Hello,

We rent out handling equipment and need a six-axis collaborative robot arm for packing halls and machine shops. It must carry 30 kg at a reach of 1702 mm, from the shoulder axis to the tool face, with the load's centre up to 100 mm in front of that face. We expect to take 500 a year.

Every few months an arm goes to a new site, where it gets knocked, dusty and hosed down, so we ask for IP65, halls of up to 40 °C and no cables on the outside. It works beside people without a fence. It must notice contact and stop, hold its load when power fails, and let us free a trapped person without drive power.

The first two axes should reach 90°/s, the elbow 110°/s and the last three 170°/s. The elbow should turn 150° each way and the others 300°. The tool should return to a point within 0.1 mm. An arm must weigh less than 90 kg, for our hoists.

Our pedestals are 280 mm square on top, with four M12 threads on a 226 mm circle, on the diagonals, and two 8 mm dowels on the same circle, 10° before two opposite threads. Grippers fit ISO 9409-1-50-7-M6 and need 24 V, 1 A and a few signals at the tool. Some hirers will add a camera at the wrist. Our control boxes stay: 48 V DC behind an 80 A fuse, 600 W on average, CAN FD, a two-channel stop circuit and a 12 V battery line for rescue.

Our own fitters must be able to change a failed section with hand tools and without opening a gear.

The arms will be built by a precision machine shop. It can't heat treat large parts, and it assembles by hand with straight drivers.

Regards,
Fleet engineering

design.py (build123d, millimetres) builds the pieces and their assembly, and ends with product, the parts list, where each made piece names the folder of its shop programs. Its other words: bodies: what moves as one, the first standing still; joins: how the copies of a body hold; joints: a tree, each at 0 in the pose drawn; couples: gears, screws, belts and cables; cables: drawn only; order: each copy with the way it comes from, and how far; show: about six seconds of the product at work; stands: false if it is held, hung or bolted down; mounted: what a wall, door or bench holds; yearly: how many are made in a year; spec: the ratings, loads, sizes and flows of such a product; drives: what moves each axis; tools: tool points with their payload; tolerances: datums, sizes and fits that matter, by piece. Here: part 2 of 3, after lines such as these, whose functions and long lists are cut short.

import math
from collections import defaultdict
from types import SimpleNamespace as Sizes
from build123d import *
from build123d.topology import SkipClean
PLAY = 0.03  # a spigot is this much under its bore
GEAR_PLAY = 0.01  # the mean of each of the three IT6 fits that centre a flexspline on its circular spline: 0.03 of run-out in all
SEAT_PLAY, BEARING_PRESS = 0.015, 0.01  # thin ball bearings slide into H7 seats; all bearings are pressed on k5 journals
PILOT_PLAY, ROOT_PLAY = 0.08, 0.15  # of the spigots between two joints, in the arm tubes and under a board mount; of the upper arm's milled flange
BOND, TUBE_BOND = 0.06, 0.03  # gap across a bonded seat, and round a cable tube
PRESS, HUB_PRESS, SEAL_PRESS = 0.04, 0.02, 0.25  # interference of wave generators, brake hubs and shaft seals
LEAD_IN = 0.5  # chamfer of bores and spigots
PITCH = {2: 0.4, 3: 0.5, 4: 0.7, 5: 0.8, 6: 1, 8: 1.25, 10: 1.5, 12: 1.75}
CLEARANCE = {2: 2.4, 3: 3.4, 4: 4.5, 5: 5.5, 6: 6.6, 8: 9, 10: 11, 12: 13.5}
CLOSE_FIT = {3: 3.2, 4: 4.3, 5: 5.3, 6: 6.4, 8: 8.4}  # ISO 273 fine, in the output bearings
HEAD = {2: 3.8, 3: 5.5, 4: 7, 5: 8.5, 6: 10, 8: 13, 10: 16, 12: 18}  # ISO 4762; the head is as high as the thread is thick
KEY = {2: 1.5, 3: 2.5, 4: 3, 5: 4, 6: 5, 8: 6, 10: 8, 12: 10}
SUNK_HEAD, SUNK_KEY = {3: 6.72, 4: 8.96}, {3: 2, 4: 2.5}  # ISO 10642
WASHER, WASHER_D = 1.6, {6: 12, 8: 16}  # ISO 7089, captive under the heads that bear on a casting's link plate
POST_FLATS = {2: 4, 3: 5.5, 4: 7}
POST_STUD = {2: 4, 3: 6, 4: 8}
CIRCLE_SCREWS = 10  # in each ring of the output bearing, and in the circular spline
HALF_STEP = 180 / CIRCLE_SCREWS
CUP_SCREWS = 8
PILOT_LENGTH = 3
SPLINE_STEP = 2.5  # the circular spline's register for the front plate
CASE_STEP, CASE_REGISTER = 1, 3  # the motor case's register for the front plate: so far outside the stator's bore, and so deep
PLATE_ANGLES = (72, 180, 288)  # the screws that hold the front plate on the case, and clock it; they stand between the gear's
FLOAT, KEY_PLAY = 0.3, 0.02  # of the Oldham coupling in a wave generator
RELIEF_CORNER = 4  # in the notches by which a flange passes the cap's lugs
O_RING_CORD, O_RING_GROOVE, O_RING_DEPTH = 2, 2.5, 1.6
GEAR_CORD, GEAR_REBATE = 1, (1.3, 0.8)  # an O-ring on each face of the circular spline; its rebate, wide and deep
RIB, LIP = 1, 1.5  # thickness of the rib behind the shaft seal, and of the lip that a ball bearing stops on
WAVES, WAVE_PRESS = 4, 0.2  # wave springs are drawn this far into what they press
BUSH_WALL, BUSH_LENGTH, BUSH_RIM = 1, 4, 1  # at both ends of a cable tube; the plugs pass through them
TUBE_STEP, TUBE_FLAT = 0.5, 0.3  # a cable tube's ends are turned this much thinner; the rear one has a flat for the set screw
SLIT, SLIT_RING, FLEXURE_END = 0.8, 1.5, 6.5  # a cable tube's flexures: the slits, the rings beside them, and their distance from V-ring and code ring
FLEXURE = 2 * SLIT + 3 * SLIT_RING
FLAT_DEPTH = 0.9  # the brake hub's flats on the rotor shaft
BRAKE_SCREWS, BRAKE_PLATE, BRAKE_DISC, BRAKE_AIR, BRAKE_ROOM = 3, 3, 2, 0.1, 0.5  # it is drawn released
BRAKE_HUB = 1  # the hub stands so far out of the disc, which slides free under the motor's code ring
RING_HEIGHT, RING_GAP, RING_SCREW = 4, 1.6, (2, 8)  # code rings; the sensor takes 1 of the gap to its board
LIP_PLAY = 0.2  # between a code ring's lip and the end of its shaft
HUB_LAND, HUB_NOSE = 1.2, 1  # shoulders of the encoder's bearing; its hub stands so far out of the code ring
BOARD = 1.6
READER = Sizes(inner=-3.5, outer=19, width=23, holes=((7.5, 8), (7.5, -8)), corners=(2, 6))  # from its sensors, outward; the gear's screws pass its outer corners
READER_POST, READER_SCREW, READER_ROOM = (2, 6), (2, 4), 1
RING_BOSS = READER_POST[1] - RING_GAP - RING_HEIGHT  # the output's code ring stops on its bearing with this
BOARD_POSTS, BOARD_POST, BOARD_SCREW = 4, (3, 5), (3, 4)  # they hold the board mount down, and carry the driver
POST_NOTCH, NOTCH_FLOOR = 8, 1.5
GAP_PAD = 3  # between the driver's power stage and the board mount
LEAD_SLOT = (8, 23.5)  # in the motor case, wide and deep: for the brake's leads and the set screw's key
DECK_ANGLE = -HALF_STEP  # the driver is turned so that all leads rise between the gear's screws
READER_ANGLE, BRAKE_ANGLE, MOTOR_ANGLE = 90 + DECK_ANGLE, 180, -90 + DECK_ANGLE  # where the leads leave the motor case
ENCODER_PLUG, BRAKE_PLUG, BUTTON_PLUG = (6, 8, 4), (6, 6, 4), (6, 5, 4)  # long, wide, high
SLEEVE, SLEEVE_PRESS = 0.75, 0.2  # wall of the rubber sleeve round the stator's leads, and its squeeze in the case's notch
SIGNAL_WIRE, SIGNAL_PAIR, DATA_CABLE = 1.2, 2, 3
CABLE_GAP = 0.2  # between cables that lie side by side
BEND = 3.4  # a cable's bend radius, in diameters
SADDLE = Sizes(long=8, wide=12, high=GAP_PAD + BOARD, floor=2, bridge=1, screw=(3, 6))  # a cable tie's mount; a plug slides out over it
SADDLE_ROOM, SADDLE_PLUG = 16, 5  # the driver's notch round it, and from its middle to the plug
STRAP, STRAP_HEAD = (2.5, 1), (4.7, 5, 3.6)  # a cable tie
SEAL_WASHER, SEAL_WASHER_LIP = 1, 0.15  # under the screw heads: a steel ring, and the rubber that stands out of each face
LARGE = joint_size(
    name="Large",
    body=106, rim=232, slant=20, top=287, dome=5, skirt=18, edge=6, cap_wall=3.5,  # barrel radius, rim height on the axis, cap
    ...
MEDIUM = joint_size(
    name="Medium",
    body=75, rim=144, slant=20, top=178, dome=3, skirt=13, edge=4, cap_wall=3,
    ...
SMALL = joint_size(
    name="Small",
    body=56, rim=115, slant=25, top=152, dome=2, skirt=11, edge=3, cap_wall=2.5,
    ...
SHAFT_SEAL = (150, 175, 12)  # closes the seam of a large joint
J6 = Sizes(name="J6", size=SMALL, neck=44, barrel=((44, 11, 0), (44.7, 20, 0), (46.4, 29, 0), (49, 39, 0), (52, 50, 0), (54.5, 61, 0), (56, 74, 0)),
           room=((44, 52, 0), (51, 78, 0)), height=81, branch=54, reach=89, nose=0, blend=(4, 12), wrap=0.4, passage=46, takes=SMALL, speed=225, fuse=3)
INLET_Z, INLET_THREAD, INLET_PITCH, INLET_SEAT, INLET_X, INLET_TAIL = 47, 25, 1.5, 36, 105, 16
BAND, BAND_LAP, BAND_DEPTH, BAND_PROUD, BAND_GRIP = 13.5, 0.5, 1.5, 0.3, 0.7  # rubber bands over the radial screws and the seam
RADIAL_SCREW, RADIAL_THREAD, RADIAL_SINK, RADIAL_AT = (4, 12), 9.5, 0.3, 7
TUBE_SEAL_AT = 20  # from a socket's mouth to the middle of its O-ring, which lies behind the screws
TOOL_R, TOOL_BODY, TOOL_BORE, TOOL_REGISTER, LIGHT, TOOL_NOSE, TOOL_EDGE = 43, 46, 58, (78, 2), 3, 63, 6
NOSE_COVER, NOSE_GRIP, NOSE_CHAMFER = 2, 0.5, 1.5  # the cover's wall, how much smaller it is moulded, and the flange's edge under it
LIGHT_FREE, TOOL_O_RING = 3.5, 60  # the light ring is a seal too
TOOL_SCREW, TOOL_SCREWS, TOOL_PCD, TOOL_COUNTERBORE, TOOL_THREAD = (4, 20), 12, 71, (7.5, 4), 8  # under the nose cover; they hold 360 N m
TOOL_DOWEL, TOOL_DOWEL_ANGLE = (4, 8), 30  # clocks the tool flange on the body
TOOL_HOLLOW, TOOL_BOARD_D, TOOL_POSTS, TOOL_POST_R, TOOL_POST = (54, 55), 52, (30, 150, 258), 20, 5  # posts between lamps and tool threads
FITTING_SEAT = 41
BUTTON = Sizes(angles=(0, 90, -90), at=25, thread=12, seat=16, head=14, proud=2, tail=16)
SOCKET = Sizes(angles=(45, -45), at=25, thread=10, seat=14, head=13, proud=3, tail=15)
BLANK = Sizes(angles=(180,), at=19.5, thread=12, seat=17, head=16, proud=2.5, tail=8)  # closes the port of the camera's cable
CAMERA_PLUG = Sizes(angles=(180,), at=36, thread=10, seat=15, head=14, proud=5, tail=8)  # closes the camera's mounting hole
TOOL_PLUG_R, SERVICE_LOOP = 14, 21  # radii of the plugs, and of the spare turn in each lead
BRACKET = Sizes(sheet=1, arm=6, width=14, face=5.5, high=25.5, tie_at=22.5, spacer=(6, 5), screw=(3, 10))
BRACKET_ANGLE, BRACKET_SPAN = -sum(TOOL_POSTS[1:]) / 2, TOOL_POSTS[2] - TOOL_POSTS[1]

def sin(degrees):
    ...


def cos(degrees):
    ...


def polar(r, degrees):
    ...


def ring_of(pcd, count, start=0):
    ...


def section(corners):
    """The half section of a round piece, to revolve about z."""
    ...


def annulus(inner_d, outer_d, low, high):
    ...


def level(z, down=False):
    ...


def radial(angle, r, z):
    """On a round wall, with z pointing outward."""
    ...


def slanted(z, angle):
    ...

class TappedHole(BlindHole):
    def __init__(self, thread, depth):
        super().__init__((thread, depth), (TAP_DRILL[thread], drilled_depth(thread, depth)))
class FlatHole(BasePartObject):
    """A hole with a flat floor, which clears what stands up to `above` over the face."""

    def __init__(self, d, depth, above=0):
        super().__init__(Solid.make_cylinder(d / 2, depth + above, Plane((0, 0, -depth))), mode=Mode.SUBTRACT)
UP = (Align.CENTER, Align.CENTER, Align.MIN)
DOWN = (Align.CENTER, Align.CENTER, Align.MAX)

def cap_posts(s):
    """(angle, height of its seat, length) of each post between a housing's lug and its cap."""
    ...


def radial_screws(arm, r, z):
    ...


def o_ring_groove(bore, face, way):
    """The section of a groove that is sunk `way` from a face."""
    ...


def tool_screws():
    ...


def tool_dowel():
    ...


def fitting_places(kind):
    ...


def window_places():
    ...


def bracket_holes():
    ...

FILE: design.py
# ================================================================ the drive of a joint
def flange_section(j):
    s = j.size
    rim = SHAFT_SEAL[0] / 2 if s is LARGE else j.neck
    bore, seat, hub, ring = s.tube[0] / 2 - s.tube[1], (s.tube_end + TUBE_BOND) / 2, (s.bearing[0] + BEARING_PRESS) / 2, s.rollers / 2 - 1
    pilot, spigot = (s.pilot - PILOT_PLAY) / 2, (s.boss_bore - GEAR_PLAY) / 2
    return [(bore, -PILOT_LENGTH, 1), (pilot, -PILOT_LENGTH, LEAD_IN), (pilot, 0), (rim, 0, 0.3), (rim, s.rim_height, 1 if s is LARGE else 0.3),
            (ring, s.rim_height), (ring, s.bearing_at), (hub, s.bearing_at), (hub, s.cup_at, LEAD_IN), (spigot, s.cup_at),
            (spigot, s.cup_at + PILOT_LENGTH, 0.3), (seat, s.cup_at + PILOT_LENGTH, 0.3), (seat, 0), (bore, 0)]


def make_output_flange(j):
    s = j.size
    with BuildPart() as flange:
        revolve(section(flange_section(j)), Axis.Z)
        revolve(o_ring_groove(s.o_ring, 0, 1), Axis.Z, mode=Mode.SUBTRACT)
        with Locations(level(s.bearing_at)):
            with PolarLocations(s.inner_pcd / 2, CIRCLE_SCREWS, HALF_STEP):
                FlatHole(CLEARANCE[s.link_screw[0]], s.bearing_at)
            with Locations((s.inner_pcd / 2, 0)):
                FlatHole(s.dowel[0] + PLAY, s.bearing_at)
        with Locations(level(s.cup_at)), PolarLocations(s.cup_pcd / 2, CUP_SCREWS):
            TappedHole(s.cup_screw[0], s.cup_thread)
    return flange.part


def cable_tube_section(s):
    outer, inner, end = s.tube[0] / 2, s.tube[0] / 2 - s.tube[1], s.tube_end / 2
    low, high = s.cup_at + PILOT_LENGTH + 1, s.ring_at - HUB_NOSE - 1
    return [(inner, 0, 0.5), (end, 0, 0.3), (end, low), (outer, low), (outer, high), (end, high), (end, s.mount_top, 0.3), (inner, s.mount_top, 0.3)]


def flexure_slits():
    """(height, angle) of the two pairs of slits in a flexure, which make a cardan joint without play."""
    return [(SLIT_RING + k * (SLIT + SLIT_RING), 90 * k) for k in (0, 1)]


def flexure_feet(s):
    """One flexure lies at each end of the tube's dry length."""
    return s.spline_at + FLEXURE_END, s.ring_at - FLEXURE_END - FLEXURE


def flexure(s):
    with BuildPart() as joint:
        revolve(annulus(s.tube[0] - 2 * s.tube[1], s.tube[0], 0, FLEXURE), Axis.Z)
        for z, angle in flexure_slits():
            with Locations(level(z)), PolarLocations(s.web / 2, 2, angle):
                Box(s.tube[0], s.tube[0] + 1, SLIT, align=(Align.MIN, Align.CENTER, Align.MIN), mode=Mode.SUBTRACT)
    return joint.part


def make_cable_tube(s):
    """It turns the output's code ring. Its flexures are stiff in torsion, but let its far end follow the encoder's bearing with under 70 N a mm."""
    with BuildPart() as tube:
        revolve(section(cable_tube_section(s)), Axis.Z)
        with Locations(Rot(0, 0, BRAKE_ANGLE) * Pos(s.tube_end / 2 - TUBE_FLAT, 0, s.ring_at)):
            Box(2, s.tube_end, s.mount_top, align=(Align.MIN, Align.CENTER, Align.MIN), mode=Mode.SUBTRACT)
        with Locations([level(z) for z in flexure_feet(s)]):
            Cylinder(s.tube[0], FLEXURE, align=UP, mode=Mode.SUBTRACT)
            with SkipClean():  # a flexure keeps faces of its own
                add(flexure(s), clean=False)
    return tube.part


def make_cable_bush(s):
    r, seat = s.tube_end / 2, s.tube[0] / 2 - s.tube[1]
    with BuildPart() as bush:
        revolve(section([(seat - BUSH_WALL, -BUSH_LENGTH, 0.4), (seat + 0.15, -BUSH_LENGTH, 0.4), (seat + 0.15, 0), (r, 0), (r, BUSH_RIM, 0.3), (seat - BUSH_WALL, BUSH_RIM, 0.7)]), Axis.Z)
    return bush.part


def make_v_ring(s):
    """Grips the cable tube; its lip runs on the end of the rotor shaft, and keeps the gear's grease from brake and encoders."""
    (high, width), r = s.v_ring, s.tube[0] / 2
    with BuildPart() as ring:
        revolve(section([(r - 0.4, -width), (r + high, -width), (r + high, -0.45 * width), (r + 0.3 * high, -0.4 * width), (r + 0.85 * high, -0.3),
                         (r + 0.7 * high, 0.3), (r - 0.4, -0.35 * width)]), Axis.Z)
    return ring.part


def make_output_bearing_outer(s):
    r, half, middle = s.rollers / 2 + 0.25, s.roller * sin(45), s.bearing[2] / 2
    screw = s.bearing_screw[0]
    with BuildPart() as ring:
        revolve(section([(r, 0), (s.bearing[1] / 2, 0, 0.3), (s.bearing[1] / 2, s.bearing[2], 0.6), (r, s.bearing[2]),
                         (r, middle + half), (r + half, middle), (r, middle - half)]), Axis.Z)
        with Locations(level(0, down=True)), PolarLocations(s.outer_pcd / 2, CIRCLE_SCREWS):
            CounterBoreHole(CLOSE_FIT[screw] / 2, HEAD[screw] / 2 + 0.2, screw)
    return ring.part


def make_output_bearing_inner(s, tapped=False):
    """Counterbored for link screws, or tapped blind for unit screws. The row of crossed rollers is drawn as one ridge on this ring"""
    r, half, middle = s.rollers / 2, s.roller * sin(45), s.bearing[2] / 2
    screw = s.link_screw[0]
    with BuildPart() as ring:
        revolve(section([(s.bearing[0] / 2, 0, 0.6), (r - 0.25, 0), (r - 0.25, middle - half), (r, middle - half), (r + half, middle), (r, middle + half),
                         (r - 0.25, middle + half), (r - 0.25, s.bearing[2]), (s.bearing[0] / 2, s.bearing[2], 0.3)]), Axis.Z)
        with Locations(level(0, down=True) if tapped else level(s.bearing[2])), PolarLocations(s.inner_pcd / 2, CIRCLE_SCREWS, HALF_STEP):
            if tapped:
                TappedHole(s.unit_screw[0], s.unit_thread)
            else:
                CounterBoreHole(CLOSE_FIT[screw] / 2, HEAD[screw] / 2 + 0.2, screw)
    return ring.part


def make_flexspline(s):
    r, wall, boss, teeth = s.cup_d / 2 - 0.1, 0.012 * s.cup_d, s.boss_d / 2, s.cup_length - s.spline_width
    with BuildPart() as cup:
        revolve(section([(s.boss_bore / 2, 0, LEAD_IN), (boss, 0), (boss, 1), (r - wall / 2, 1, 2 * wall), (r - wall / 2, teeth - wall), (r, teeth), (r, s.cup_length),
                         (r - 1.5 * wall, s.cup_length), (r - 1.5 * wall, 1 + wall, 1.5 * wall), (boss, 1 + wall), (boss, s.boss), (s.boss_bore / 2, s.boss)]), Axis.Z)
        with PolarLocations(s.cup_pcd / 2, CUP_SCREWS):
            Hole(CLEARANCE[s.cup_screw[0]] / 2)
    return cup.part


def reliefs(s):
    """Notches in a flange, by which it passes the cap's lugs."""
    with BuildSketch() as notches:
        with Locations([Rot(0, 0, angle) * Pos(s.cap_r - s.lug, 0) for angle in s.cap_angles]):
            RectangleRounded(2 * s.relief, s.relief, RELIEF_CORNER, align=(Align.MIN, Align.CENTER))
    return notches.sketch


def spline_holes(s, low, high):
    """Cuts the ten screw holes and the notches of a flange in the gear's stack."""
    with Locations(level(high)), PolarLocations(s.spline_pcd / 2, CIRCLE_SCREWS, HALF_STEP):
        FlatHole(CLEARANCE[s.spline_screw[0]], high - low)
    if s.relief:
        extrude(Pos(0, 0, low) * reliefs(s), high - low, mode=Mode.SUBTRACT)


def make_circular_spline(s):
    """Its fine teeth are drawn as a smooth bore"""
    bore, step, r = s.cup_d / 2 + 0.1, (s.gear_bore - GEAR_PLAY) / 2, s.spline_d / 2
    with BuildPart() as ring:
        revolve(section([(bore, -PILOT_LENGTH), (step, -PILOT_LENGTH, LEAD_IN), (step, 0), (r, 0, 0.8), (r, s.spline_width, 0.8), (step, s.spline_width),
                         (step, s.spline_width + SPLINE_STEP, LEAD_IN), (bore, s.spline_width + SPLINE_STEP)]), Axis.Z)
        spline_holes(s, 0, s.spline_width)
    return ring.part


def coupling_sizes(s):
    """Of the Oldham coupling in a wave generator: the radii of its hub, its ring and the hub's collars, and the heights between the collars."""
    return *(s.seat_d / 2 + k * s.coupling for k in (1, 2, 2.8)), s.coupling / 2, s.spline_width - s.coupling / 2


def coupling_keys(s, r, angle, ways=False):
    """Two opposite keys that lie across a radius, or the ways in which they slide."""
    *_, low, high = coupling_sizes(s)
    with BuildPart() as keys:
        with Locations(level(low)), PolarLocations(r, 2, angle):
            Box(s.coupling + 2 * FLOAT * ways, 1.5 * s.coupling + KEY_PLAY * ways, high - low, align=UP)
    return keys.part


def make_coupling_hub(s):
    """Its collars take the gear's thrust; one of them is a washer under a snap ring, and is drawn as part of it"""
    hub, _, collar, low, high = coupling_sizes(s)
    with BuildPart() as spool:
        revolve(section([(s.seat_d / 2, 0, 0.3), (collar, 0, 0.3), (collar, low), (hub, low), (hub, high), (collar, high), (collar, s.spline_width, 0.3),
                         (s.seat_d / 2, s.spline_width, 0.3)]), Axis.Z)
        add(coupling_keys(s, hub, 0, ways=True), mode=Mode.SUBTRACT)
    return spool.part


def make_coupling_ring(s):
    """It slides one way on the hub, and the cam slides the other way on it: so the cam centres itself in the gear, whatever the shaft's run-out."""
    hub, outer, _, low, high = coupling_sizes(s)
    with BuildPart() as ring:
        revolve(annulus(2 * (hub + FLOAT), 2 * outer, low, high), Axis.Z)
        add([coupling_keys(s, hub, 0), coupling_keys(s, outer, 90)])
    return ring.part


def make_wave_generator(s):
    """The cam in its thin bearing; the oval of a few tenths is drawn round"""
    r, ball, circle = 0.482 * s.cup_d - 0.25, 0.07 * s.cup_d, 0.41 * s.cup_d
    _, ring, collar, low, high = coupling_sizes(s)
    bore, recess = ring + FLOAT, collar + FLOAT
    with BuildPart() as cam:
        revolve(section([(recess, 0), (r, 0, LEAD_IN), (r, s.spline_width), (circle + 0.4 * ball, s.spline_width), (circle + 0.4 * ball, s.spline_width - ball),
                         (circle - 0.4 * ball, s.spline_width - ball), (circle - 0.4 * ball, s.spline_width), (recess, s.spline_width),
                         (recess, high), (bore, high), (bore, low), (recess, low)]), Axis.Z)
        add(coupling_keys(s, ring, 90, ways=True), mode=Mode.SUBTRACT)
        with Locations((0, 0, s.spline_width - ball)), PolarLocations(circle, 23):
            Cylinder(0.38 * ball, 0.8 * ball, align=UP)
    return cam.part


def front_plate_section(s):
    """From the gear upward: the shaft seal's seat, a rib, and the seat in which the front bearing floats on its spring."""
    outer, seal, seat, spigot = s.flange_d / 2, s.ball[1] / 2, (s.ball[1] + SEAT_PLAY) / 2, (s.stator - PLAY) / 2 + CASE_STEP
    rib, register, rebate = seal - s.wave.width - 0.2, s.gear_bore / 2, s.spline_top + GEAR_REBATE[1]
    top, spigot_top = s.front_at + s.ball[2], s.case_at + CASE_REGISTER - 0.5
    return [(seal, s.seal_at, LEAD_IN), (register, s.seal_at), (register, rebate), (register + GEAR_REBATE[0], rebate), (register + GEAR_REBATE[0], s.spline_top),
            (outer, s.spline_top, LEAD_IN), (outer, s.case_at, LEAD_IN), (spigot, s.case_at), (spigot, spigot_top, LEAD_IN), (seal + 3.5, spigot_top),
            (seal + 3.5, top, LEAD_IN), (seat, top, LEAD_IN), (seat, s.spring_at), (rib, s.spring_at), (rib, s.spring_at - RIB), (seal, s.spring_at - RIB)]


def plate_screws(s):
    return [polar(s.spline_pcd / 2, angle) for angle in PLATE_ANGLES]


def make_front_plate(s):
    with BuildPart() as plate:
        revolve(section(front_plate_section(s)), Axis.Z)
        spline_holes(s, s.spline_top, s.case_at)
        with Locations(level(s.case_at)), Locations(plate_screws(s)):
            FlatHole(s.plate_screw[0], s.plate)
    return plate.part


def motor_case_section(s):
    """The stator lies under the rear wall, and brake and encoders above it. The brake shuts the rear bearing in against a lip."""
    outer, wall, bore, seat = s.flange_d / 2, s.case_d / 2, (s.stator + BOND) / 2, (s.ball[1] + SEAT_PLAY) / 2
    lip, flange, register, step = s.ball[1] / 2 - s.land, s.case_at + s.case_flange, s.stator / 2 + CASE_STEP, s.case_at + CASE_REGISTER
    return [(bore, step, LEAD_IN), (register, step), (register, s.case_at, LEAD_IN), (outer, s.case_at, LEAD_IN), (outer, flange, LEAD_IN), (wall, flange), (wall, s.case_top, LEAD_IN),
            (s.recess, s.case_top, LEAD_IN), (s.recess, s.floor), (seat, s.floor, 0.3), (seat, s.rear_at), (lip, s.rear_at), (lip, s.ceiling),
            (bore - 1.5, s.ceiling), (bore - 1.5, s.stack_top), (bore, s.stack_top)]


def post_places(s, turn=DECK_ANGLE):
    return ring_of(2 * s.post_r, BOARD_POSTS, 45 + turn)


def brake_screw_places(s):
    return ring_of(s.brake[0] - 2 * s.brake_screw[0] - 1, BRAKE_SCREWS, 0)


def case_notches(s):
    """(angle, width, depth) of the window for the encoder board, and of the slot for the brake's leads."""
    return (READER_ANGLE, READER.width + 2 * READER_ROOM, s.case_top - s.reader_top + BOARD + READER_ROOM), (BRAKE_ANGLE, *LEAD_SLOT)


def phase_offsets(s):
    return [k * (s.phase_wire + 2.8) for k in (-1, 0, 1)]


def lead_offsets(s):
    """Of the thermistor's pair and the three phase leads, side by side in their sleeve."""
    phases = [(SIGNAL_PAIR + CABLE_GAP) / 2 + k * (s.phase_wire + CABLE_GAP) for k in (-1, 0, 1)]
    return phases[0] - (s.phase_wire + SIGNAL_PAIR) / 2 - CABLE_GAP, *phases


def sleeve_length(s):
    return (s.case_d - s.stator) / 2 + 1.5


def make_motor_case(s):
    """The stator's leads leave its front end, which goes in last, and slide with their plug on into a notch that is open to the mouth."""
    with BuildPart() as case:
        revolve(section(motor_case_section(s)), Axis.Z)
        spline_holes(s, s.case_at, s.case_at + s.case_flange)
        with Locations(level(s.floor)), Locations(brake_screw_places(s)):
            FlatHole(s.brake_screw[0], s.floor - s.ceiling)
        with Locations(level(s.case_top)), Locations(post_places(s)):
            TappedHole(BOARD_POST[0], POST_STUD[BOARD_POST[0]])
        for angle, width, depth in case_notches(s):
            with Locations(Rot(0, 0, angle) * Pos(s.case_d / 2, 0, s.case_top)):
                Box(s.case_d, width, depth, align=DOWN, mode=Mode.SUBTRACT)
        with Locations(level(s.case_at + s.case_flange)), Locations(plate_screws(s)):
            FlatHole(CLEARANCE[s.plate_screw[0]], s.case_flange)
        with Locations(Rot(0, 0, MOTOR_ANGLE) * Pos(s.flange_d / 2, 0, s.notch_top)):
            Box(s.flange_d, s.lead_notch, s.notch_top - s.case_at, align=DOWN, mode=Mode.SUBTRACT)
    return case.part


def make_lead_sleeve(s):
    """A round sleeve, which lies flat round the four leads."""
    wide = s.lead_notch + SLEEVE_PRESS
    with BuildPart() as sleeve:
        with BuildSketch(Plane.YZ):
            SlotOverall(wide, s.sleeve_high)
            SlotOverall(wide - 2 * SLEEVE, s.sleeve_high - 2 * SLEEVE, mode=Mode.SUBTRACT)
        extrude(amount=-sleeve_length(s))
    return sleeve.part


def rotor_shaft_section(s):
    """The rear bearing is shut in between a shoulder and the brake's hub, and takes the gear's thrust both ways."""
    bore, journal, seat, hub = s.shaft_bore / 2, (s.ball[0] + BEARING_PRESS) / 2, s.seat_d / 2, (s.rotor_bore - BOND) / 2
    shoulder, bearing_top = s.ball[0] / 2 + s.land, s.front_at + s.ball[2]
    return [(bore, s.spline_at, 0.3), (seat + PRESS / 2, s.spline_at, LEAD_IN), (seat + PRESS / 2, s.spline_top), (journal, s.spline_top, 0.2), (journal, bearing_top),
            (shoulder, bearing_top), (shoulder, bearing_top + 1), (hub + 1.5, bearing_top + 1), (hub + 1.5, s.stack_at), (hub, s.stack_at), (hub, s.stack_top, LEAD_IN),
            (shoulder, s.stack_top), (shoulder, s.rear_at), (journal, s.rear_at), (journal, journal_top(s), 0.2),
            (seat + HUB_PRESS / 2, journal_top(s)), (seat + HUB_PRESS / 2, s.shaft_top, 0.3), (bore, s.shaft_top, 0.3)]


def journal_top(s):
    return s.floor - 0.3


def make_rotor_shaft(s):
    with BuildPart() as shaft:
        revolve(section(rotor_shaft_section(s)), Axis.Z)
        with Locations([(0, side * (s.seat_d / 2 - FLAT_DEPTH + 2), journal_top(s)) for side in (1, -1)]):
            Box(s.seat_d, 4, s.shaft_top, align=UP, mode=Mode.SUBTRACT)
    return shaft.part


def make_stator(s):
    with BuildPart() as stack:
        revolve(annulus(s.gap_d, s.stator, 0, s.stack), Axis.Z)
        with PolarLocations(s.gap_d / 2, s.slots):
            Box(2.4, 1.2, s.stack, align=UP, mode=Mode.SUBTRACT)
    return stack.part


def make_windings(s):
    inner, outer, round_off = s.gap_d / 2 + 1.3, s.stator / 2 - 2.5, 0.3 * s.winding
    with BuildPart() as windings:
        for root, end in ((0, -s.winding), (s.stack, s.stack + s.winding)):
            revolve(section([(inner, root), (outer, root), (outer, end, round_off), (inner, end, round_off)]), Axis.Z)
    return windings.part


def make_rotor(s):
    r = s.gap_d / 2 - 0.6
    with BuildPart() as rotor:
        revolve(annulus(s.rotor_bore, 2 * r, 0, s.stack), Axis.Z)
        with PolarLocations(r, s.poles):
            Box(4, 0.5, s.stack, align=UP, mode=Mode.SUBTRACT)  # between the magnets
    return rotor.part


def make_ball_bearing_ring(bore, d, width, outer):
    """The balls are drawn as one ridge on the inner ring"""
    r, ball, middle = (bore + d) / 4, (d - bore) / 8, width / 2
    side, gap = (d / 2, 0.1) if outer else (bore / 2, -0.1)
    land = r + math.copysign(0.6 * ball, gap)
    race = [(land, middle + ball), (r + gap + 0.7 * ball, middle + ball), (r + gap + 1.2 * ball, middle), (r + gap + 0.7 * ball, middle - ball), (land, middle - ball)]
    with BuildPart() as ring:
        revolve(section([(land, 0), (side, 0, 0.3), (side, width, 0.3), (land, width), *(race[1:-1] if outer else race)]), Axis.Z)
    return ring.part


def make_lip_seal(bore, d, width):
    """Its open side is at z = 0."""
    r, outer, wall = bore / 2, (d + SEAL_PRESS) / 2, min((d - bore) / 6, 2)
    with BuildPart() as seal:
        revolve(section([(outer, 0, 0.3), (outer, width, 0.3), (r + wall / 2, width), (r - 0.1, 0.35 * width), (r + wall / 2, 0.2 * width), (r + wall, 0.35 * width),
                         (r + 1.3 * wall, width - wall), (d / 2 - wall, width - wall), (d / 2 - wall, 0)]), Axis.Z)
    return seal.part


def wave_sizes(s):
    """A wave spring's outside and bore."""
    return s.ball[1] - 0.4, s.ball[1] - 0.4 - 2 * s.wave.width


def make_wave_spring(s):
    rise = (s.wave.height + WAVE_PRESS - s.wave.sheet) / 2
    outer, inner = (Edge.make_spline([(*polar(d / 2, a), rise * (1 + cos(WAVES * a))) for a in range(0, 360, 6)], periodic=True) for d in wave_sizes(s))
    with BuildPart() as spring:
        extrude(Face.make_surface_from_curves(inner, outer), s.wave.sheet, dir=(0, 0, 1))
    return spring.part


# ================================================================ the brake
def brake_disc_span(s):
    """The radius of the friction disc, and the heights of its two faces over the brake's foot."""
    top = s.brake[1] - BRAKE_PLATE
    return s.brake[0] / 2 - 2 * s.brake_screw[0] - 2, top - BRAKE_DISC, top


def make_brake_body(s):
    """Magnet, springs, armature and counter plate are drawn as one"""
    (d, height, _), (disc, low, high) = s.brake, brake_disc_span(s)
    bore, mouth = s.ball[1] / 2 - s.land, s.ring_d / 2 + 1
    with BuildPart() as body:
        revolve(section([(bore, 0), (d / 2, 0, LEAD_IN), (d / 2, height, 0.3), (mouth, height), (mouth, high + BRAKE_AIR), (disc + BRAKE_ROOM, high + BRAKE_AIR),
                         (disc + BRAKE_ROOM, low - BRAKE_AIR), (bore, low - BRAKE_AIR)]), Axis.Z)
        with Locations(brake_screw_places(s)):
            Hole(CLEARANCE[s.brake_screw[0]] / 2)
    return body.part


def make_brake_disc(s):
    """The lined disc floats on the splines of its hub; the two are drawn as one"""
    (disc, low, high), hub = brake_disc_span(s), s.ball[0] / 2 + s.land
    with BuildPart() as rotor:
        revolve(section([(0, 0), (hub, 0), (hub, low), (disc, low), (disc, high), (hub, high), (hub, high + BRAKE_HUB), (0, high + BRAKE_HUB)]), Axis.Z)
        with BuildSketch():
            Circle(s.seat_d / 2)
            Rectangle(s.seat_d + 1, s.seat_d - 2 * FLAT_DEPTH + 0.1, mode=Mode.INTERSECT)
        extrude(amount=high + BRAKE_HUB, mode=Mode.SUBTRACT)
    return rotor.part


# ================================================================ encoders and boards
def make_motor_code_ring(s):
    """It sits on the brake's hub. The small one carries its nonius track on a lip over the shaft's end."""
    bore, high, under = (s.seat_d + HUB_PRESS + BOND) / 2, s.ring_top - s.hub_top, s.shaft_top - s.hub_top + LIP_PLAY
    inside = [(s.shaft_bore / 2, high), (s.shaft_bore / 2, under), (bore, under)] if s.ring_lip else [(bore, high, 0.3)]
    with BuildPart() as ring:
        revolve(section([(bore, 0, 0.3), (s.ring_d / 2, 0), (s.ring_d / 2, high), *inside]), Axis.Z)
    return ring.part

def make_output_code_ring(s):
    bore, boss, top = (s.hub_ball[0] + BOND) / 2, s.hub_ball[0] / 2 + HUB_LAND, RING_HEIGHT + RING_BOSS
    with BuildPart() as ring:
        revolve(section([(bore, 0, 0.3), (s.ring_d / 2, 0), (s.ring_d / 2, RING_HEIGHT), (boss, RING_HEIGHT), (boss, top), (bore, top, 0.3)]), Axis.Z)
        with Locations(radial(BRAKE_ANGLE, s.ring_d / 2, RING_HEIGHT / 2)):
            FlatHole(RING_SCREW[0], s.ring_d / 2 - bore + 1)
    return ring.part


def encoder_hub_section(s):
    """It runs in a bearing of its own, so the code ring stays centred when the output bearing tilts; the cable tube's flexures take up the offset."""
    bore, journal, collar = (s.tube_end + PLAY) / 2, (s.hub_ball[0] + BEARING_PRESS) / 2, s.hub_ball[0] / 2 + HUB_LAND
    low, shoulder = s.ring_at - HUB_NOSE, s.mount_top - LIP
    return [(bore, low, LEAD_IN), (journal, low, 0.3), (journal, shoulder), (collar, shoulder), (collar, s.mount_top, 0.3), (bore, s.mount_top, 0.3)]


def hub_hole_place(s):
    return radial(BRAKE_ANGLE, s.hub_ball[0] / 2, s.ring_at + RING_HEIGHT / 2)


def make_encoder_hub(s):
    with BuildPart() as hub:
        revolve(section(encoder_hub_section(s)), Axis.Z)
        with Locations(hub_hole_place(s)):
            FlatHole(CLEARANCE[RING_SCREW[0]], s.hub_ball[0] / 4, above=1)
    return hub.part


def reader_place(s):
    return Rot(0, 0, READER_ANGLE) * Pos(s.track, 0)


def reader_holes(s):
    return [tuple((reader_place(s) * Pos(*hole)).position)[:2] for hole in READER.holes]


def board_mount_section(s):
    """The motor case's lid: it holds the encoder's bearing and board, and leads the driver's heat into the case."""
    seat, lip, spigot, outer = (s.hub_ball[1] + PLAY) / 2, s.hub_ball[1] / 2 - HUB_LAND, s.recess - PILOT_PLAY / 2, s.case_d / 2
    return [(seat, s.mount_at, 0.3), (spigot, s.mount_at, 0.3), (spigot, s.case_top), (outer, s.case_top), (outer, s.mount_top, LEAD_IN),
            (lip, s.mount_top, 0.3), (lip, s.mount_top - LIP), (seat, s.mount_top - LIP)]


def make_board_mount(s):
    with BuildPart() as mount:
        revolve(section(board_mount_section(s)), Axis.Z)
        with BuildSketch(Plane.XY.offset(s.case_top + NOTCH_FLOOR)):
            with PolarLocations(s.post_r + POST_NOTCH / 2, BOARD_POSTS, 45 + DECK_ANGLE):
                SlotCenterToCenter(POST_NOTCH, POST_NOTCH)
        extrude(amount=BOARD_POST[1], mode=Mode.SUBTRACT)
        with Locations(level(s.mount_top)):
            with Locations(post_places(s)):
                Hole(CLEARANCE[BOARD_POST[0]] / 2)
            with Locations(reader_holes(s)):
                Hole(READER_POST[0] / 2)
            with Locations([(x, 0) for x in s.saddles]):
                Hole(SADDLE.screw[0] / 2)
    return mount.part


def make_gap_pad(s):
    with BuildPart() as pad:
        Box(*s.pad[:2], GAP_PAD, align=UP)
    return pad.part


def reader_outline():
    with BuildSketch() as outline:
        with Locations(((READER.inner + READER.outer) / 2, 0)):
            Rectangle(READER.outer - READER.inner, READER.width)
        for end, r in zip((0, -1), READER.corners):
            fillet(outline.vertices().group_by(Axis.X)[end], r)
        with Locations(*READER.holes):
            Circle(CLEARANCE[READER_SCREW[0]] / 2, mode=Mode.SUBTRACT)
    return outline.sketch


def make_encoder_board():
    with BuildPart() as board:
        extrude(reader_outline(), BOARD)
    return board.part


def plug_places(s):
    """The mouths of the plugs in the driver's own frame; each opens along its own +x."""
    rows = {"inner": (0, s.saddles[0] - SADDLE_PLUG), "outer": (0, s.saddles[1] - SADDLE_PLUG), "motor": (MOTOR_ANGLE, s.mouth),
            "encoder": (READER_ANGLE, s.driver_r - 1.5), "brake": (BRAKE_ANGLE, s.driver_r - 1.5)}
    return {plug: Rot(0, 0, angle - DECK_ANGLE) * Pos(x, 0) for plug, (angle, x) in rows.items()}


def fuse_place(s):
    """Beside the outlet's 48 V pin; its own +x points away from the plug."""
    return plug_places(s)[s.outlet] * Pos(power_pins(s, s.outlet)[0][0], (s.plug[1] + s.fuse[0]) / 2 + 3) * Rot(0, 0, 90)


def driver_outline(s):
    with BuildSketch() as outline:
        Circle(s.driver_r)
        for plug, long, wide in (("inner", SADDLE_PLUG - s.saddles[0], SADDLE_ROOM), ("outer", s.driver_r, SADDLE_ROOM), ("motor", s.driver_r, s.motor_plug[1])):
            with Locations(plug_places(s)[plug] * Pos(0.5 + long / 2, 0)):  # notches for the cables and their ties
                RectangleRounded(long, wide, 2, mode=Mode.SUBTRACT)
        Circle(s.driver_hole, mode=Mode.SUBTRACT)
        with Locations(post_places(s, 0)):
            Circle(CLEARANCE[3] / 2, mode=Mode.SUBTRACT)
    return outline.sketch


def power_pins(s, plug):
    """The heavy pins of a power plug, from its mouth."""
    return [(-1 - s.pin_pad / 2, y) for y in (phase_offsets(s) if plug == "motor" else (s.plug[1] / 4, -s.plug[1] / 4))]


def make_driver_board(s):
    with BuildPart() as board:
        extrude(driver_outline(s), BOARD)
        for plug in ("inner", "outer", "motor"):
            with Locations(plug_places(s)[plug]), Locations(power_pins(s, plug)):
                Hole(s.pin_hole / 2)
    return board.part


def make_plug(long, wide, high):
    """The cable leaves at the origin, along +x. Header, keyed plug and cable clamp are drawn as one"""
    with BuildPart() as plug:
        Box(long, wide, high, align=(Align.MAX, Align.CENTER, Align.MIN))
        chamfer(plug.edges().filter_by(Axis.X).group_by(Axis.Z)[-1].sort_by(Axis.Y)[0], high / 4)  # key
        with Locations((-long / 3, 0, high)):
            Box(0.4, wide, 1, mode=Mode.SUBTRACT)  # where plug and header meet
            Box(long / 2, wide / 4, 1)  # latch
    return plug.part


def make_fuse(long, wide, high):
    with BuildPart() as fuse:
        Box(long, wide, high, align=UP)
        with Locations((0, 0, high)):
            Box(long / 2, wide, 0.4, mode=Mode.SUBTRACT)  # between its end caps
    return fuse.part


def make_saddle():
    """The harness lies along x. The tie passes under its two bridges, and over the head of its screw."""
    d, tunnel = SADDLE.screw[0], SADDLE.high - SADDLE.bridge - SADDLE.floor
    with BuildPart() as saddle:
        with BuildSketch():
            RectangleRounded(SADDLE.long, SADDLE.wide, 1)
        extrude(amount=SADDLE.high)
        with Locations(level(SADDLE.floor)):
            Box(STRAP[0] + 1, SADDLE.wide, tunnel, align=UP, mode=Mode.SUBTRACT)
            FlatHole(SUNK_HEAD[d], 0, above=SADDLE.high)
            CounterSinkHole(CLOSE_FIT[d] / 2, SUNK_HEAD[d] / 2, SADDLE.floor, 90)
    return saddle.part


def harness_cables(s):
    """(diameter, offset, finish) of the power cable and of the data cable beside it."""
    return (s.harness, (DATA_CABLE + CABLE_GAP) / 2, "black rubber"), (DATA_CABLE, -(s.harness + CABLE_GAP) / 2, "green plastic")


def make_cable_tie(s):
    """Drawn shut round both cables and the bridges of its mount, with its tail cut off."""
    with BuildSketch() as bundle:
        with Locations((0, SADDLE.high)):
            Rectangle(SADDLE.wide, SADDLE.bridge, align=(Align.CENTER, Align.MAX))
        for d, y, _ in harness_cables(s):
            with Locations((y, SADDLE.high + s.harness / 2)):
                Circle(d / 2)
        make_hull()
    with BuildPart() as tie:
        with BuildSketch(Plane.YZ):
            add(offset(bundle.sketch, STRAP[1], mode=Mode.PRIVATE))
            add(bundle.sketch, mode=Mode.SUBTRACT)
        extrude(amount=STRAP[0] / 2, both=True)
        with Locations((0, harness_cables(s)[0][1], SADDLE.high + s.harness + STRAP[1] / 2)):
            Box(*STRAP_HEAD, align=UP)
    return tie.part


# ================================================================ fasteners
def make_cap_screw(d, length):
    with BuildPart() as screw:
        revolve(section([(0, -length), (d / 2, -length, 0.12 * d), (d / 2, 0), (HEAD[d] / 2, 0), (HEAD[d] / 2, d, 0.1 * d), (0, d)]), Axis.Z)
        with BuildSketch(Plane.XY.offset(d)):
            RegularPolygon(KEY[d] / 2, 6, major_radius=False)
        extrude(amount=-0.55 * d, mode=Mode.SUBTRACT)
    return screw.part


def make_washer_screw(d, length):
    """A cap screw with a captive washer, which bears on the work at z = 0; the two are drawn as one"""
    with BuildPart() as screw:
        Cylinder(WASHER_D[d] / 2, WASHER, align=UP)
        with Locations(level(WASHER)):
            add(make_cap_screw(d, length))
    return screw.part


def make_spacer(d, length):
    with BuildPart() as spacer:
        revolve(annulus(CLOSE_FIT[BRACKET.screw[0]], d, 0, length), Axis.Z)
    return spacer.part


def make_sunk_screw(d, length):
    with BuildPart() as screw:
        revolve(section([(0, -length), (d / 2, -length, 0.1 * d), (d / 2, (d - SUNK_HEAD[d]) / 2), (SUNK_HEAD[d] / 2, 0), (0, 0)]), Axis.Z)
        with BuildSketch():
            RegularPolygon(SUNK_KEY[d] / 2, 6, major_radius=False)
        extrude(amount=-0.45 * d, mode=Mode.SUBTRACT)
    return screw.part


def make_set_screw(d, length):
    with BuildPart() as screw:
        revolve(section([(0, -length), (d / 2, -length, 0.12 * d), (d / 2, 0), (0, 0)]), Axis.Z)
        with BuildSketch():
            RegularPolygon(0.225 * d, 6, major_radius=False)
        extrude(amount=-0.6 * d, mode=Mode.SUBTRACT)
    return screw.part


def post_thread(d, length):
    return min(2 * d, length - 1.5)


def make_post(d, length):
    r, edge, neck, undercut = 0.59 * POST_FLATS[d], 0.08 * POST_FLATS[d], d / 2 - 0.65 * PITCH[d], 1.5 * PITCH[d]
    with BuildPart() as post:
        revolve(section([(0, -POST_STUD[d]), (d / 2, -POST_STUD[d], 0.6 * PITCH[d]), (d / 2, -undercut), (neck, -undercut), (neck, 0),
                         (r, 0, edge), (r, length, edge), (0, length)]), Axis.Z)
        with BuildSketch():
            RegularPolygon(POST_FLATS[d] / 2, 6, major_radius=False, rotation=30)
        extrude(amount=length + POST_STUD[d], both=True, mode=Mode.INTERSECT)
        with Locations((0, 0, length)):
            FlatHole(d, post_thread(d, length))
    return post.part


def make_dowel(d, length):
    with BuildPart() as pin:
        revolve(section([(0, 0), (d / 2, 0, 0.1 * d), (d / 2, length, 0.1 * d), (0, length)]), Axis.Z)
    return pin.part


# ================================================================ where each piece sits, and the order of assembly
PLACES, BODIES = defaultdict(list), defaultdict(list)
JOINS, MOVES, COUPLES, DRIVES, CABLES, ORDER = ([] for _ in range(6))


def spot(frame, x=0, y=0, z=0):
    return [round(v, 3) for v in (frame * Pos(x, y, z)).position]


def way(frame, x=0, y=0, z=0):
    return [round(v, 6) for v in (frame * Pos(x, y, z)).position - frame.position]


def fit(piece, body, frame, places=(Pos(),)):
    """Puts copies of a piece on a body, and gives their names."""
    names = [f"{piece}-{len(PLACES[piece]) + k + 1}" for k in range(len(places))]
    PLACES[piece] += [frame * place for place in places]
    BODIES[body] += names
    return names


def join(pieces, other, how):
    JOINS.extend([piece, other[0], how] for piece in pieces)
    return pieces


def put(names, frame=None, travel=0):
    """A step: the copies come along the frame's z, from above, or from below if the travel is negative."""
    return {"put": names, "from": way(frame, z=math.copysign(1, travel)), "travel": abs(travel)} if frame else {"put": names}


def group(name, *steps):
    ORDER.append({"group": name, "steps": list(steps)})
    return ["@" + name]


def screw(size):
    """All are of class 12.9. Those that clamp metal go in with a medium threadlocker that also seals."""
    return f"Screw M{size[0]}x{size[1]}"


def sunk_screw(size):
    return f"Sunk screw M{size[0]}x{size[1]}"


def post(d, length):
    return f"Standoff M{d}x{length}"


def dowel(size):
    return f"Dowel {size[0]}x{size[1]}"


def circle(pcd, count, z, start=0, down=False):
    return [Pos(x, y) * level(z, down) for x, y in ring_of(pcd, count, start)]


def on_level(points, z):
    return [Pos(x, y, z) for x, y in points]


def cable(d, finish, *points):
    CABLES.append({"d": d, "finish": finish, "through": [[body, spot(frame, *at), way(frame, *along)] for body, frame, at, along in points]})


def fit_dowel(j, link):
    s = j.size
    return put(join(fit(dowel(s.dowel), j.output, j.face, [Pos(s.inner_pcd / 2, 0, -s.dowel[1] / 2 - 1)]), link, "press"), j.face, 30)


def fit_output(j, neighbour):
    """The housing with its output bearing, seal and flange, and then the gear. With a neighbour's housing, it is screwed on that before the gear goes in."""
    s, size, frame, face, body, out = j.size, j.size.name, j.frame, j.face, j.body, j.output
    flange = fit(f"{j.name if s is SMALL else size} output flange", out, face)
    j.tube = join(fit(f"{size} cable tube", out, frame), flange, "glue")
    o_ring = fit(f"{size} O-ring", out, face, [Pos(0, 0, O_RING_DEPTH - O_RING_CORD / 2)])
    bush = join(fit(f"{size} cable bush", out, face, [level(-PILOT_LENGTH, down=True)]), flange, "press")
    output = group(f"{j.name} output", put(flange), put(j.tube, face, 40), put(o_ring, face, -20), put(bush, face, -20))
    j.housing = fit(f"{j.name} housing", body, frame)
    outer = fit(f"{size} output bearing outer ring", body, frame, [level(s.bearing_at)])
    inner = join(fit(f"{size} output bearing {'inner' if neighbour else 'tapped'} ring", out, face, [level(s.bearing_at)]), flange, "press")
    screws = fit(screw(s.bearing_screw), body, frame, circle(s.outer_pcd, CIRCLE_SCREWS, s.bearing_at + s.bearing_screw[0], down=True))
    if s is LARGE:
        seal = join(fit("Output seal", body, frame, [level(s.lip_at + LEAD_IN)]), j.housing, "press")
    else:
        seal = join(fit(f"{j.name if s is SMALL else size} seam ring", body, frame), outer, "press")  # stretched on
    housing = group(f"{j.name} housing", put(j.housing), put(outer + inner, frame, -60), put(screws, frame, -60), put(seal, frame, -30), put(output, frame, -s.mount_top - 10))
    steps = [put(housing)]
    if neighbour:
        link_screws = fit(screw(s.link_screw), out, face, circle(s.inner_pcd, CIRCLE_SCREWS, s.shoulder - s.link_screw[0], HALF_STEP))
        steps = [fit_dowel(j, neighbour), put(housing, face, 60), put(link_screws, face, s.top)]
    j.flexspline = fit(f"{size} flexspline", out, face, [level(s.cup_at)])
    cup_screws = fit(screw(s.cup_screw), out, face, circle(s.cup_pcd, CUP_SCREWS, s.cup_at + s.boss))
    spline = fit(f"{size} circular spline", body, frame, [level(s.spline_at)])
    v_ring = join(fit(f"{size} V-ring", out, face, [level(s.spline_at)]), j.tube, "press")  # stretched on
    under, over = (fit(f"{size} gear O-ring", body, frame, [level(z)]) for z in (s.spline_at - GEAR_REBATE[1] / 2, s.spline_top + GEAR_REBATE[1] / 2))
    gear = group(f"{j.name} circular spline", put(spline), put(under, frame, -20), put(over, frame, 20))
    return steps + [put(names, face, s.top) for names in (j.flexspline, cup_screws, v_ring, gear)]


def fit_bearing(piece, fixed, turning, frame, z, journal):
    return fit(f"{piece} outer ring", fixed, frame, [level(z)]) + join(fit(f"{piece} inner ring", turning, frame, [level(z)]), journal, "press")


def fit_motor(j):
    """Stator and rotor in their case, with the wave generator on the shaft; gives the steps on the bench."""
    s, size, frame, body, turning = j.size, j.size.name, j.frame, j.body, f"{j.name} rotor"
    j.shaft = fit(f"{size} rotor shaft", turning, frame)
    rotor = join(fit(f"{size} rotor", turning, frame, [level(s.stack_at)]), j.shaft, "glue")
    front, rear = (fit_bearing(f"{size} ball bearing", body, turning, frame, z, j.shaft) for z in (s.front_at, s.rear_at))
    shaft = group(f"{j.name} shaft", put(j.shaft), put(rotor, frame, s.floor), put(front, frame, -60))
    plate = fit(f"{size} front plate", body, frame)
    seal = join(fit(f"{size} shaft seal", body, frame, [level(s.seal_at)]), plate, "press")  # open toward the gear's grease
    spring = fit(f"{size} wave spring", body, frame, [level(s.spring_at - WAVE_PRESS / 2)])
    front_plate = group(f"{j.name} front plate", put(plate), put(seal, frame, -30), put(spring, frame, 30))
    case = fit(f"{size} motor case", body, frame)
    stator = join(fit(f"{size} stator", body, frame, [level(s.stack_at)]), case, "glue")
    windings = fit(f"{size} windings", body, frame, [level(s.stack_at)])
    sleeve = join(fit(f"{size} lead sleeve", body, frame, [Rot(0, 0, MOTOR_ANGLE) * Pos(s.case_d / 2 + 0.5, 0, s.lead_at)]), case, "glue")  # bedded in silicone
    screws = fit(screw(s.plate_screw), body, frame, on_level(plate_screws(s), s.case_at + s.case_flange))
    generator, ring, hub = (fit(f"{size} {name}", turning, frame, [level(s.spline_at)]) for name in ("wave generator", "coupling ring", "coupling hub"))
    join(hub, j.shaft, "press")
    MOVES.append({"name": turning, "type": "hinge", "on": body, "moves": turning, "at": spot(frame, z=s.stack_at), "axis": way(frame, z=1)})
    COUPLES.append({"follows": turning, "drive": j.name, "ratio": s.ratio if s is LARGE else -s.ratio, "between": generator + j.flexspline, "unit": True})
    DRIVES.append({"joint": j.name, "by": stator + rotor, "rated": s.rated, "peak": s.peak, "speed": j.speed, "brake": True})
    return [put(case), *(put(names, frame, -s.floor) for names in (stator + windings, sleeve, shaft, front_plate)), put(screws, frame, s.floor),
            put(generator + ring + hub, frame, -60), put(rear, frame, 60)]


def fit_brake(j):
    s, size, frame, turning = j.size, j.size.name, j.frame, f"{j.name} rotor"
    brake = fit(f"{size} brake body", j.body, frame, [level(s.floor)]) + join(fit(f"{size} brake disc", turning, frame, [level(s.floor)]), j.shaft, "press")
    screws = fit(screw(s.brake_screw), j.body, frame, on_level(brake_screw_places(s), s.brake_top))
    ring = join(fit(f"{size} motor code ring", turning, frame, [level(s.hub_top)]), j.shaft, "glue")
    return [put(names, frame, 60) for names in (brake, screws, ring)]


def fit_saddles(body, frame, places):
    """Gives the mounts for cable ties, and the steps that screw them down."""
    saddles = fit("Cable tie mount", body, frame, places)
    screws = fit(sunk_screw(SADDLE.screw), body, frame, [place * level(SADDLE.floor) for place in places])
    return saddles, [put(names, frame * places[0], 40) for names in (saddles, screws)]


def fit_encoder(j):
    """The board mount with the output's code ring in its bearing, the board that reads both rings, and a mount for a cable tie before each power plug."""
    s, size, frame, body, out = j.size, j.size.name, j.frame, j.body, j.output
    j.mount = fit(f"{size} board mount", body, frame)
    hub = fit(f"{size} encoder hub", out, frame)
    bearing = fit_bearing(f"{size} encoder bearing", body, out, frame, s.mount_at, hub)
    join(bearing[:1], j.mount, "glue")
    ring = join(fit(f"{size} output code ring", out, frame, [level(s.ring_at)]), hub, "glue")
    reader = frame * reader_place(s) * level(s.reader_top - BOARD)
    hangers = fit(post(*READER_POST), body, frame, [Pos(x, y) * level(s.mount_at, down=True) for x, y in reader_holes(s)])
    board = fit("Medium encoder board" if s is MEDIUM else "Encoder board", body, reader)  # the medium rings have narrower poles, and sensors to suit
    plug = join(fit("Encoder plug", body, reader, [Pos(READER.outer - 1, 0, BOARD)]), board, "solder")
    screws = fit(screw(READER_SCREW), body, reader, [Pos(x, y) * level(0, down=True) for x, y in READER.holes])
    board = group(f"{j.name} encoder board", put(board), put(plug, frame, 20))
    spindle = group(f"{j.name} encoder hub", put(hub), put(bearing, frame, -30), put(ring, frame, -30))
    j.saddles, steps = fit_saddles(body, frame, [Pos(x, 0, s.mount_top) for x in s.saddles])
    lid = group(f"{j.name} board mount", put(j.mount), *(put(names, frame, -30) for names in (spindle, hangers, board, screws)), *steps)
    posts = fit(post(*BOARD_POST), body, frame, on_level(post_places(s), s.case_top + NOTCH_FLOOR))
    return [put(lid, frame, 40), put(posts, frame, 40)]


def fit_drive(j):
    """Motor, brake and encoders are built and tested on the bench, and go in and out as one unit on ten screws."""
    s, frame = j.size, j.frame
    unit = group(f"{j.name} drive", *fit_motor(j), *fit_brake(j), *fit_encoder(j))
    screws = fit(screw(s.spline_screw), j.body, frame, circle(s.spline_pcd, CIRCLE_SCREWS, s.case_at + s.case_flange, HALF_STEP))
    place = frame * radial(BRAKE_ANGLE, s.tube_end / 2 - TUBE_FLAT + RING_SCREW[1], s.ring_at + RING_HEIGHT / 2)
    grub = fit("Set screw M{}x{}".format(*RING_SCREW), j.output, place)
    bush = join(fit(f"{s.name} cable bush", j.output, frame, [level(s.mount_top)]), j.tube, "press")
    return [put(unit, frame, s.top), put(screws, frame, s.top), put(grub, place, s.body), put(bush, frame, s.top)]


def lead(j, d, finish, start, end):
    """Out of the motor case, up beside it, and into a plug on the driver; start and end are (angle, radius, offset, height). Between two angles it winds round the case."""
    (first, inner, y0, low), (last, mouth, y1, high), bend, wall = start, end, BEND * d, j.size.case_d / 2
    top = max(wall - 1, mouth)
    r, rise, turn = top if first == last else wall - 1, high - low - 2 * bend, wall * math.radians(last - first)
    out = [(first, (inner, y0, low), (1, 0, 0)), (first, (r, y0, low), (1, 0, 0)), (first, (r + bend, y0, low + bend), (0, 0, 1))]
    back = [(last, (top + bend, y1, high - bend), (0, 0, 1)), *((last, (x, y1, high), (-1, 0, 0)) for x in sorted({top, mouth}, reverse=True))]
    between = [(first + (last - first) * t, (wall + 2 * d, 0, low + bend + rise * t), tuple(Vector(0, turn, rise).normalized())) for t in (0.3, 0.5, 0.7) if turn]
    cable(d, finish, *((j.body, j.frame * Rot(0, 0, angle), at, along) for angle, at, along in out + between + back))


def fit_driver(j):
    """The driver on its gap pad, with its outlet's fuse and the leads of motor, thermistor, brake and encoder."""
    s, size, frame, body = j.size, j.size.name, j.frame * Rot(0, 0, DECK_ANGLE), j.body
    pad = join(fit(f"{size} gap pad", body, frame, [Pos(0, -s.pad[2], s.mount_top)]), j.mount, "glue")
    driver = fit(f"{size} driver board", body, frame, [level(s.driver_at)])
    deck, mouths = frame * level(s.driver_top), plug_places(s)
    parts = [name for piece, mouth in ((f"{size} power plug", "inner"), (f"{size} power plug", "outer"), (f"{size} motor plug", "motor"), ("Encoder plug", "encoder"), ("Brake plug", "brake"))
             for name in fit(piece, body, deck, [mouths[mouth]])] + fit(f"Fuse {j.fuse} A", body, deck, [fuse_place(s)])
    driver = group(f"{j.name} driver", put(driver), put(join(parts, driver, "solder"), frame, 30))
    screws = fit(screw(BOARD_SCREW), body, deck, on_level(post_places(s, 0), 0))
    edge = lambda angle, y=0: (angle, s.driver_r - 1.5, y, s.driver_top + BRAKE_PLUG[2] / 2)
    pair, *phases = ((MOTOR_ANGLE, s.stator / 2 - 3.5, y, s.lead_at) for y in lead_offsets(s))
    for start, y, colour in zip(phases, phase_offsets(s), ("red", "yellow", "blue")):
        lead(j, s.phase_wire, colour + " plastic", start, (MOTOR_ANGLE, s.mouth, y, s.driver_top + s.motor_plug[2] / 2))
    lead(j, SIGNAL_PAIR, "grey plastic", pair, edge(BRAKE_ANGLE - 360, 1.5))  # the thermistor's twisted pair
    for y, colour in ((-0.5, "red"), (-2, "black")):
        lead(j, SIGNAL_WIRE, colour + " plastic", (BRAKE_ANGLE, s.brake[0] / 2, y, s.case_top - LEAD_SLOT[1] + 2), edge(BRAKE_ANGLE, y))
    # a flat lead of eight ways, drawn by its thickness
    lead(j, SIGNAL_WIRE, "white plastic", (READER_ANGLE, s.track + READER.outer - 1, 0, s.reader_top + ENCODER_PLUG[2] / 2), edge(READER_ANGLE))
    return [put(names, frame, s.top) for names in (pad, driver, screws)]


def fit_joint(j, neighbour=None):
    """Builds a joint, by itself or on its neighbour's housing, and gives the steps."""
    on, moves = (j.output, j.body) if j.size is LARGE else (j.body, j.output)
    MOVES.append({"name": j.name, "type": "hinge", "on": on, "moves": moves, "at": spot(j.frame), "axis": way(j.frame, z=1), "range": [-j.travel - j.pose, j.travel - j.pose]})
    return fit_output(j, neighbour) + fit_drive(j) + fit_driver(j)


def fit_unit(name, first, second, link, reach):
    """Two joints make a closed unit, which is run in and tested for leaks on the bench. It goes on and off its link with both gears shut, by ten screws inside the link."""
    s, face = first.size, first.face
    unit = group(name, *fit_joint(first), *fit_joint(second, first.housing))
    piece = "Washer screw M{}x{}".format(*s.unit_screw) if s.unit_screw[0] in WASHER_D else screw(s.unit_screw)
    screws = fit(piece, first.output, face, circle(s.inner_pcd, CIRCLE_SCREWS, -s.unit_seat, HALF_STEP, down=True))
    return [put(link), fit_dowel(first, link), put(unit, face, 60), put(screws, face, -reach)]


def fit_cap(j):
    """Its screws go in dry, on bonded seals, and a nylon patch on their threads keeps them tight."""
    s, frame = j.size, j.frame
    posts = [name for angle, seat, length in cap_posts(s) for name in fit(post(s.cap_screw[0], length), j.body, frame, [Rot(0, 0, angle) * Pos(s.cap_r, 0, seat)])]
    gasket = join(fit(f"{s.name} cap gasket", j.body, frame, [slanted(s.rim, s.slant).location]), j.housing, "glue")
    cap = fit(f"{s.name} cap", j.body, frame)
    pockets = [polar(s.cap_r, angle) for angle in s.cap_angles]
    washers = fit(f"Sealing washer M{s.cap_screw[0]}", j.body, frame, on_level(pockets, s.top - s.pocket))
    screws = fit(screw(s.cap_screw), j.body, frame, on_level(pockets, s.top - s.pocket + SEAL_WASHER))
    return [put(names, frame, s.top / 2) for names in (posts, gasket, cap, washers, screws)]


def fit_socket(arm, name, body, frame, unit):
    """A unit's spigot is pushed through a greased O-ring. A ring of sunk screws draws the arm tube down on it, and a band covers them; the unit comes off from outside."""
    r, end = arm.rows[-1]
    o_ring = fit(f"{name} O-ring", body, frame, [level(end - TUBE_SEAL_AT)])
    places = radial_screws(arm, r - BAND_DEPTH - RADIAL_SINK, end - RADIAL_AT)
    screws = fit(sunk_screw(RADIAL_SCREW), body, frame, places)
    band = fit(f"{name} band", body, frame, [level(end - BAND)])
    steps = [put(o_ring, frame, arm.spigot), put(unit, frame, 60), *(put([each], frame * place, 30) for each, place in zip(screws, places))]
    return steps + [{"put": band, "in_place": "threaded"}]  # it waits on the tube's waist and is stretched into its seat


def upright(plug):
    """Stands a straight header on a board, with its mouth up."""
    return Pos(0, 0, BOARD + plug[0]) * Rot(0, -90, 0) * Pos(0, 0, -plug[2] / 2)


def service_loop(kind, angle, side):
    """A fitting's lead makes one spare turn in the tool body, so that the nose can be held 70 off while it is plugged."""
    tail, plug, frame = FITTING_SEAT - kind.tail, TOOL_HOLLOW[1] - TOOL_POST - BOARD - BUTTON_PLUG[0], TOOL * Rot(0, 0, angle)
    low, high, apart = kind.at, plug - BEND * SIGNAL_WIRE, side * (SIGNAL_WIRE / 2 + 0.1)
    turn = [(frame * Rot(0, 0, a), SERVICE_LOOP + apart + (TOOL_PLUG_R - SERVICE_LOOP) * a / 360, low + (high - low) * a / 360) for a in range(30, 331, 60)]
    cable(SIGNAL_WIRE, "grey plastic", ("tool", frame, (tail + 1, apart, low), (-1, 0, 0)), *(("tool", place, (r, 0, z), (0, 1, 0.1)) for place, r, z in turn),
          ("tool", frame, (TOOL_PLUG_R + apart, 0, plug), (0, 0, 1)))


def fit_fittings():
    """Buttons, sockets and plugs go into the tool body once it is screwed on J6."""
    steps = []
    for piece, kind in (("Tool button", BUTTON), ("Tool socket", SOCKET), ("Blanking plug", BLANK), ("Camera plug", CAMERA_PLUG)):
        steps += [put(fit(piece, "tool", TOOL * place), TOOL * place, 30) for place in fitting_places(kind)]
    for kind, sides in ((BUTTON, (-1, 1)), (SOCKET, (0,))):  # two wires to a button; a socket's flat lead of eight ways is drawn by its thickness
        for angle in kind.angles:
            for side in sides:
                service_loop(kind, angle, side)
    return steps


def fit_nose(body):
    """The last length of harness is plugged and tied on the nose, and drawn up through J6 as the nose goes on."""
    flange = fit("Tool flange", "tool", TOOL)
    posts = fit(post(3, TOOL_POST), "tool", TOOL, [Pos(*polar(TOOL_POST_R, angle)) * level(TOOL_HOLLOW[1], down=True) for angle in TOOL_POSTS])
    board = fit("Tool board", "tool", TOOL_BOARD)
    plugs = (fit("Tool power plug", "tool", TOOL_BOARD, [upright(SMALL.plug)])
             + fit("Button plug", "tool", TOOL_BOARD, [Rot(0, 0, -angle) * Pos(TOOL_PLUG_R, 0) * upright(BUTTON_PLUG) for angle in BUTTON.angles])
             + fit("Socket plug", "tool", TOOL_BOARD, [Rot(0, 0, -angle) * Pos(TOOL_PLUG_R, 0) * upright(ENCODER_PLUG) for angle in SOCKET.angles]))
    board = group("tool board", put(board), put(join(plugs, board, "solder"), TOOL_BOARD, 30))
    frame, foot = TOOL_BOARD * Rot(0, 0, BRACKET_ANGLE), BOARD + BRACKET.spacer[1]
    spacers = fit("Spacer {}x{}".format(*BRACKET.spacer), "tool", frame, on_level(bracket_holes(), BOARD))
    bracket = fit("Tie bracket", "tool", frame, [level(foot)])
    board_screws = (fit(screw(BOARD_SCREW), "tool", TOOL_BOARD, on_level([polar(TOOL_POST_R, -TOOL_POSTS[0])], BOARD))
                    + fit(screw(BRACKET.screw), "tool", frame, on_level(bracket_holes(), foot + BRACKET.sheet)))
    joint_tie, nose_tie = harness(SMALL, "tool", tube_run(J6), tool_run(frame, bracket, foot + BRACKET.tie_at))
    ring = fit("Light ring", "tool", TOOL, [level(TOOL_BODY + (LIGHT - LIGHT_FREE) / 2)])
    pipes = [put(join(fit("Light pipe", "tool", TOOL * place, [level(-0.1)]), flange, "glue"), TOOL * place, 20) for place in window_places()]
    o_ring = fit("Tool O-ring", "tool", TOOL, [level(TOOL_BODY - TOOL_REGISTER[1] - O_RING_DEPTH + O_RING_CORD / 2)])
    pin = join(fit(dowel(TOOL_DOWEL), "tool", TOOL, [tool_dowel() * level(-TOOL_DOWEL[1] / 2 - 1)]), body, "press")
    nose = group("tool nose", put(flange), *pipes, *(put(names, TOOL, -40) for names in (posts, board, spacers, bracket, board_screws, ring)), nose_tie)
    screws = fit(screw(TOOL_SCREW), "tool", TOOL, on_level(tool_screws(), TOOL_NOSE - NOSE_COVER - TOOL_COUNTERBORE[1]))
    cover = join(fit("Nose cover", "tool", TOOL), flange, "press")  # stretched on
    return [put(names, TOOL, 50) for names in (pin, o_ring, nose, screws, cover)] + [joint_tie]


# A run is one end of a length of harness: a frame, rows of (body, x, z, heading) in its plane from the plug on, and the holder and place of its tie.
def tube_run(j, *further, size=None):
    """From the driver's inner plug over its tie and down the cable tube, to any further heights. It snakes in the tube, with twice the slack that a full turn takes."""
    s, bend, x = j.size, BEND * j.size.harness, j.size.saddles[0]
    z = s.mount_top + SADDLE.high + (size or s).harness / 2
    rows = [(j.body, x - SADDLE_PLUG, z, 0), (j.body, s.snake - bend, z, 0)]
    rows += [(body, (-1) ** k * s.snake, (1 - 0.26 * k) * (z - bend), -90) for k, body in enumerate((j.body, j.body, j.body, j.output))]
    return Sizes(frame=j.frame, rows=rows + [(j.output, 0, low, -90) for low in further], holder=j.saddles[:1], tie=Pos(x, 0, s.mount_top))


def branch_run(j, size=None):
    """From the driver's outer plug over its tie, down beside the motor and out through the branch."""
    s, bend, tie = j.size, BEND * j.size.harness, j.size.saddles[1]
    z, x = s.mount_top + SADDLE.high + (size or s).harness / 2, s.mouth + bend
    rows = [(tie - SADDLE_PLUG, z, 0), (s.mouth, z, 0), (x, z - bend, -90), (x, j.height + bend, -90), (x + bend, j.height, 0)]
    return Sizes(frame=j.frame, rows=[(j.body, *row) for row in rows], holder=j.saddles[1:], tie=Pos(tie, 0, s.mount_top))


def inlet_run(saddle, place):
    """From the arm's connector under the boss in the base, and up."""
    bend = BEND * LARGE.harness
    return Sizes(frame=Pos(), rows=[("base", INLET_X - INLET_TAIL, INLET_Z, 180), ("base", bend, INLET_Z, 180), ("base", 0, INLET_Z + bend, 90)], holder=saddle, tie=place)


def tool_run(frame, bracket, z):
    """From the tool board's plug, along the bracket's tongue and into J6."""
    rows = [(0, BOARD + SMALL.plug[0]), (BRACKET.face - SMALL.harness / 2, z), (0, TOOL_HOLLOW[1] - TOOL_POST - PILOT_LENGTH)]
    return Sizes(frame=frame, rows=[("tool", *row, 90) for row in rows], holder=bracket, tie=Pos(BRACKET.face + SADDLE.high, 0, z) * Rot(0, -90, 0))
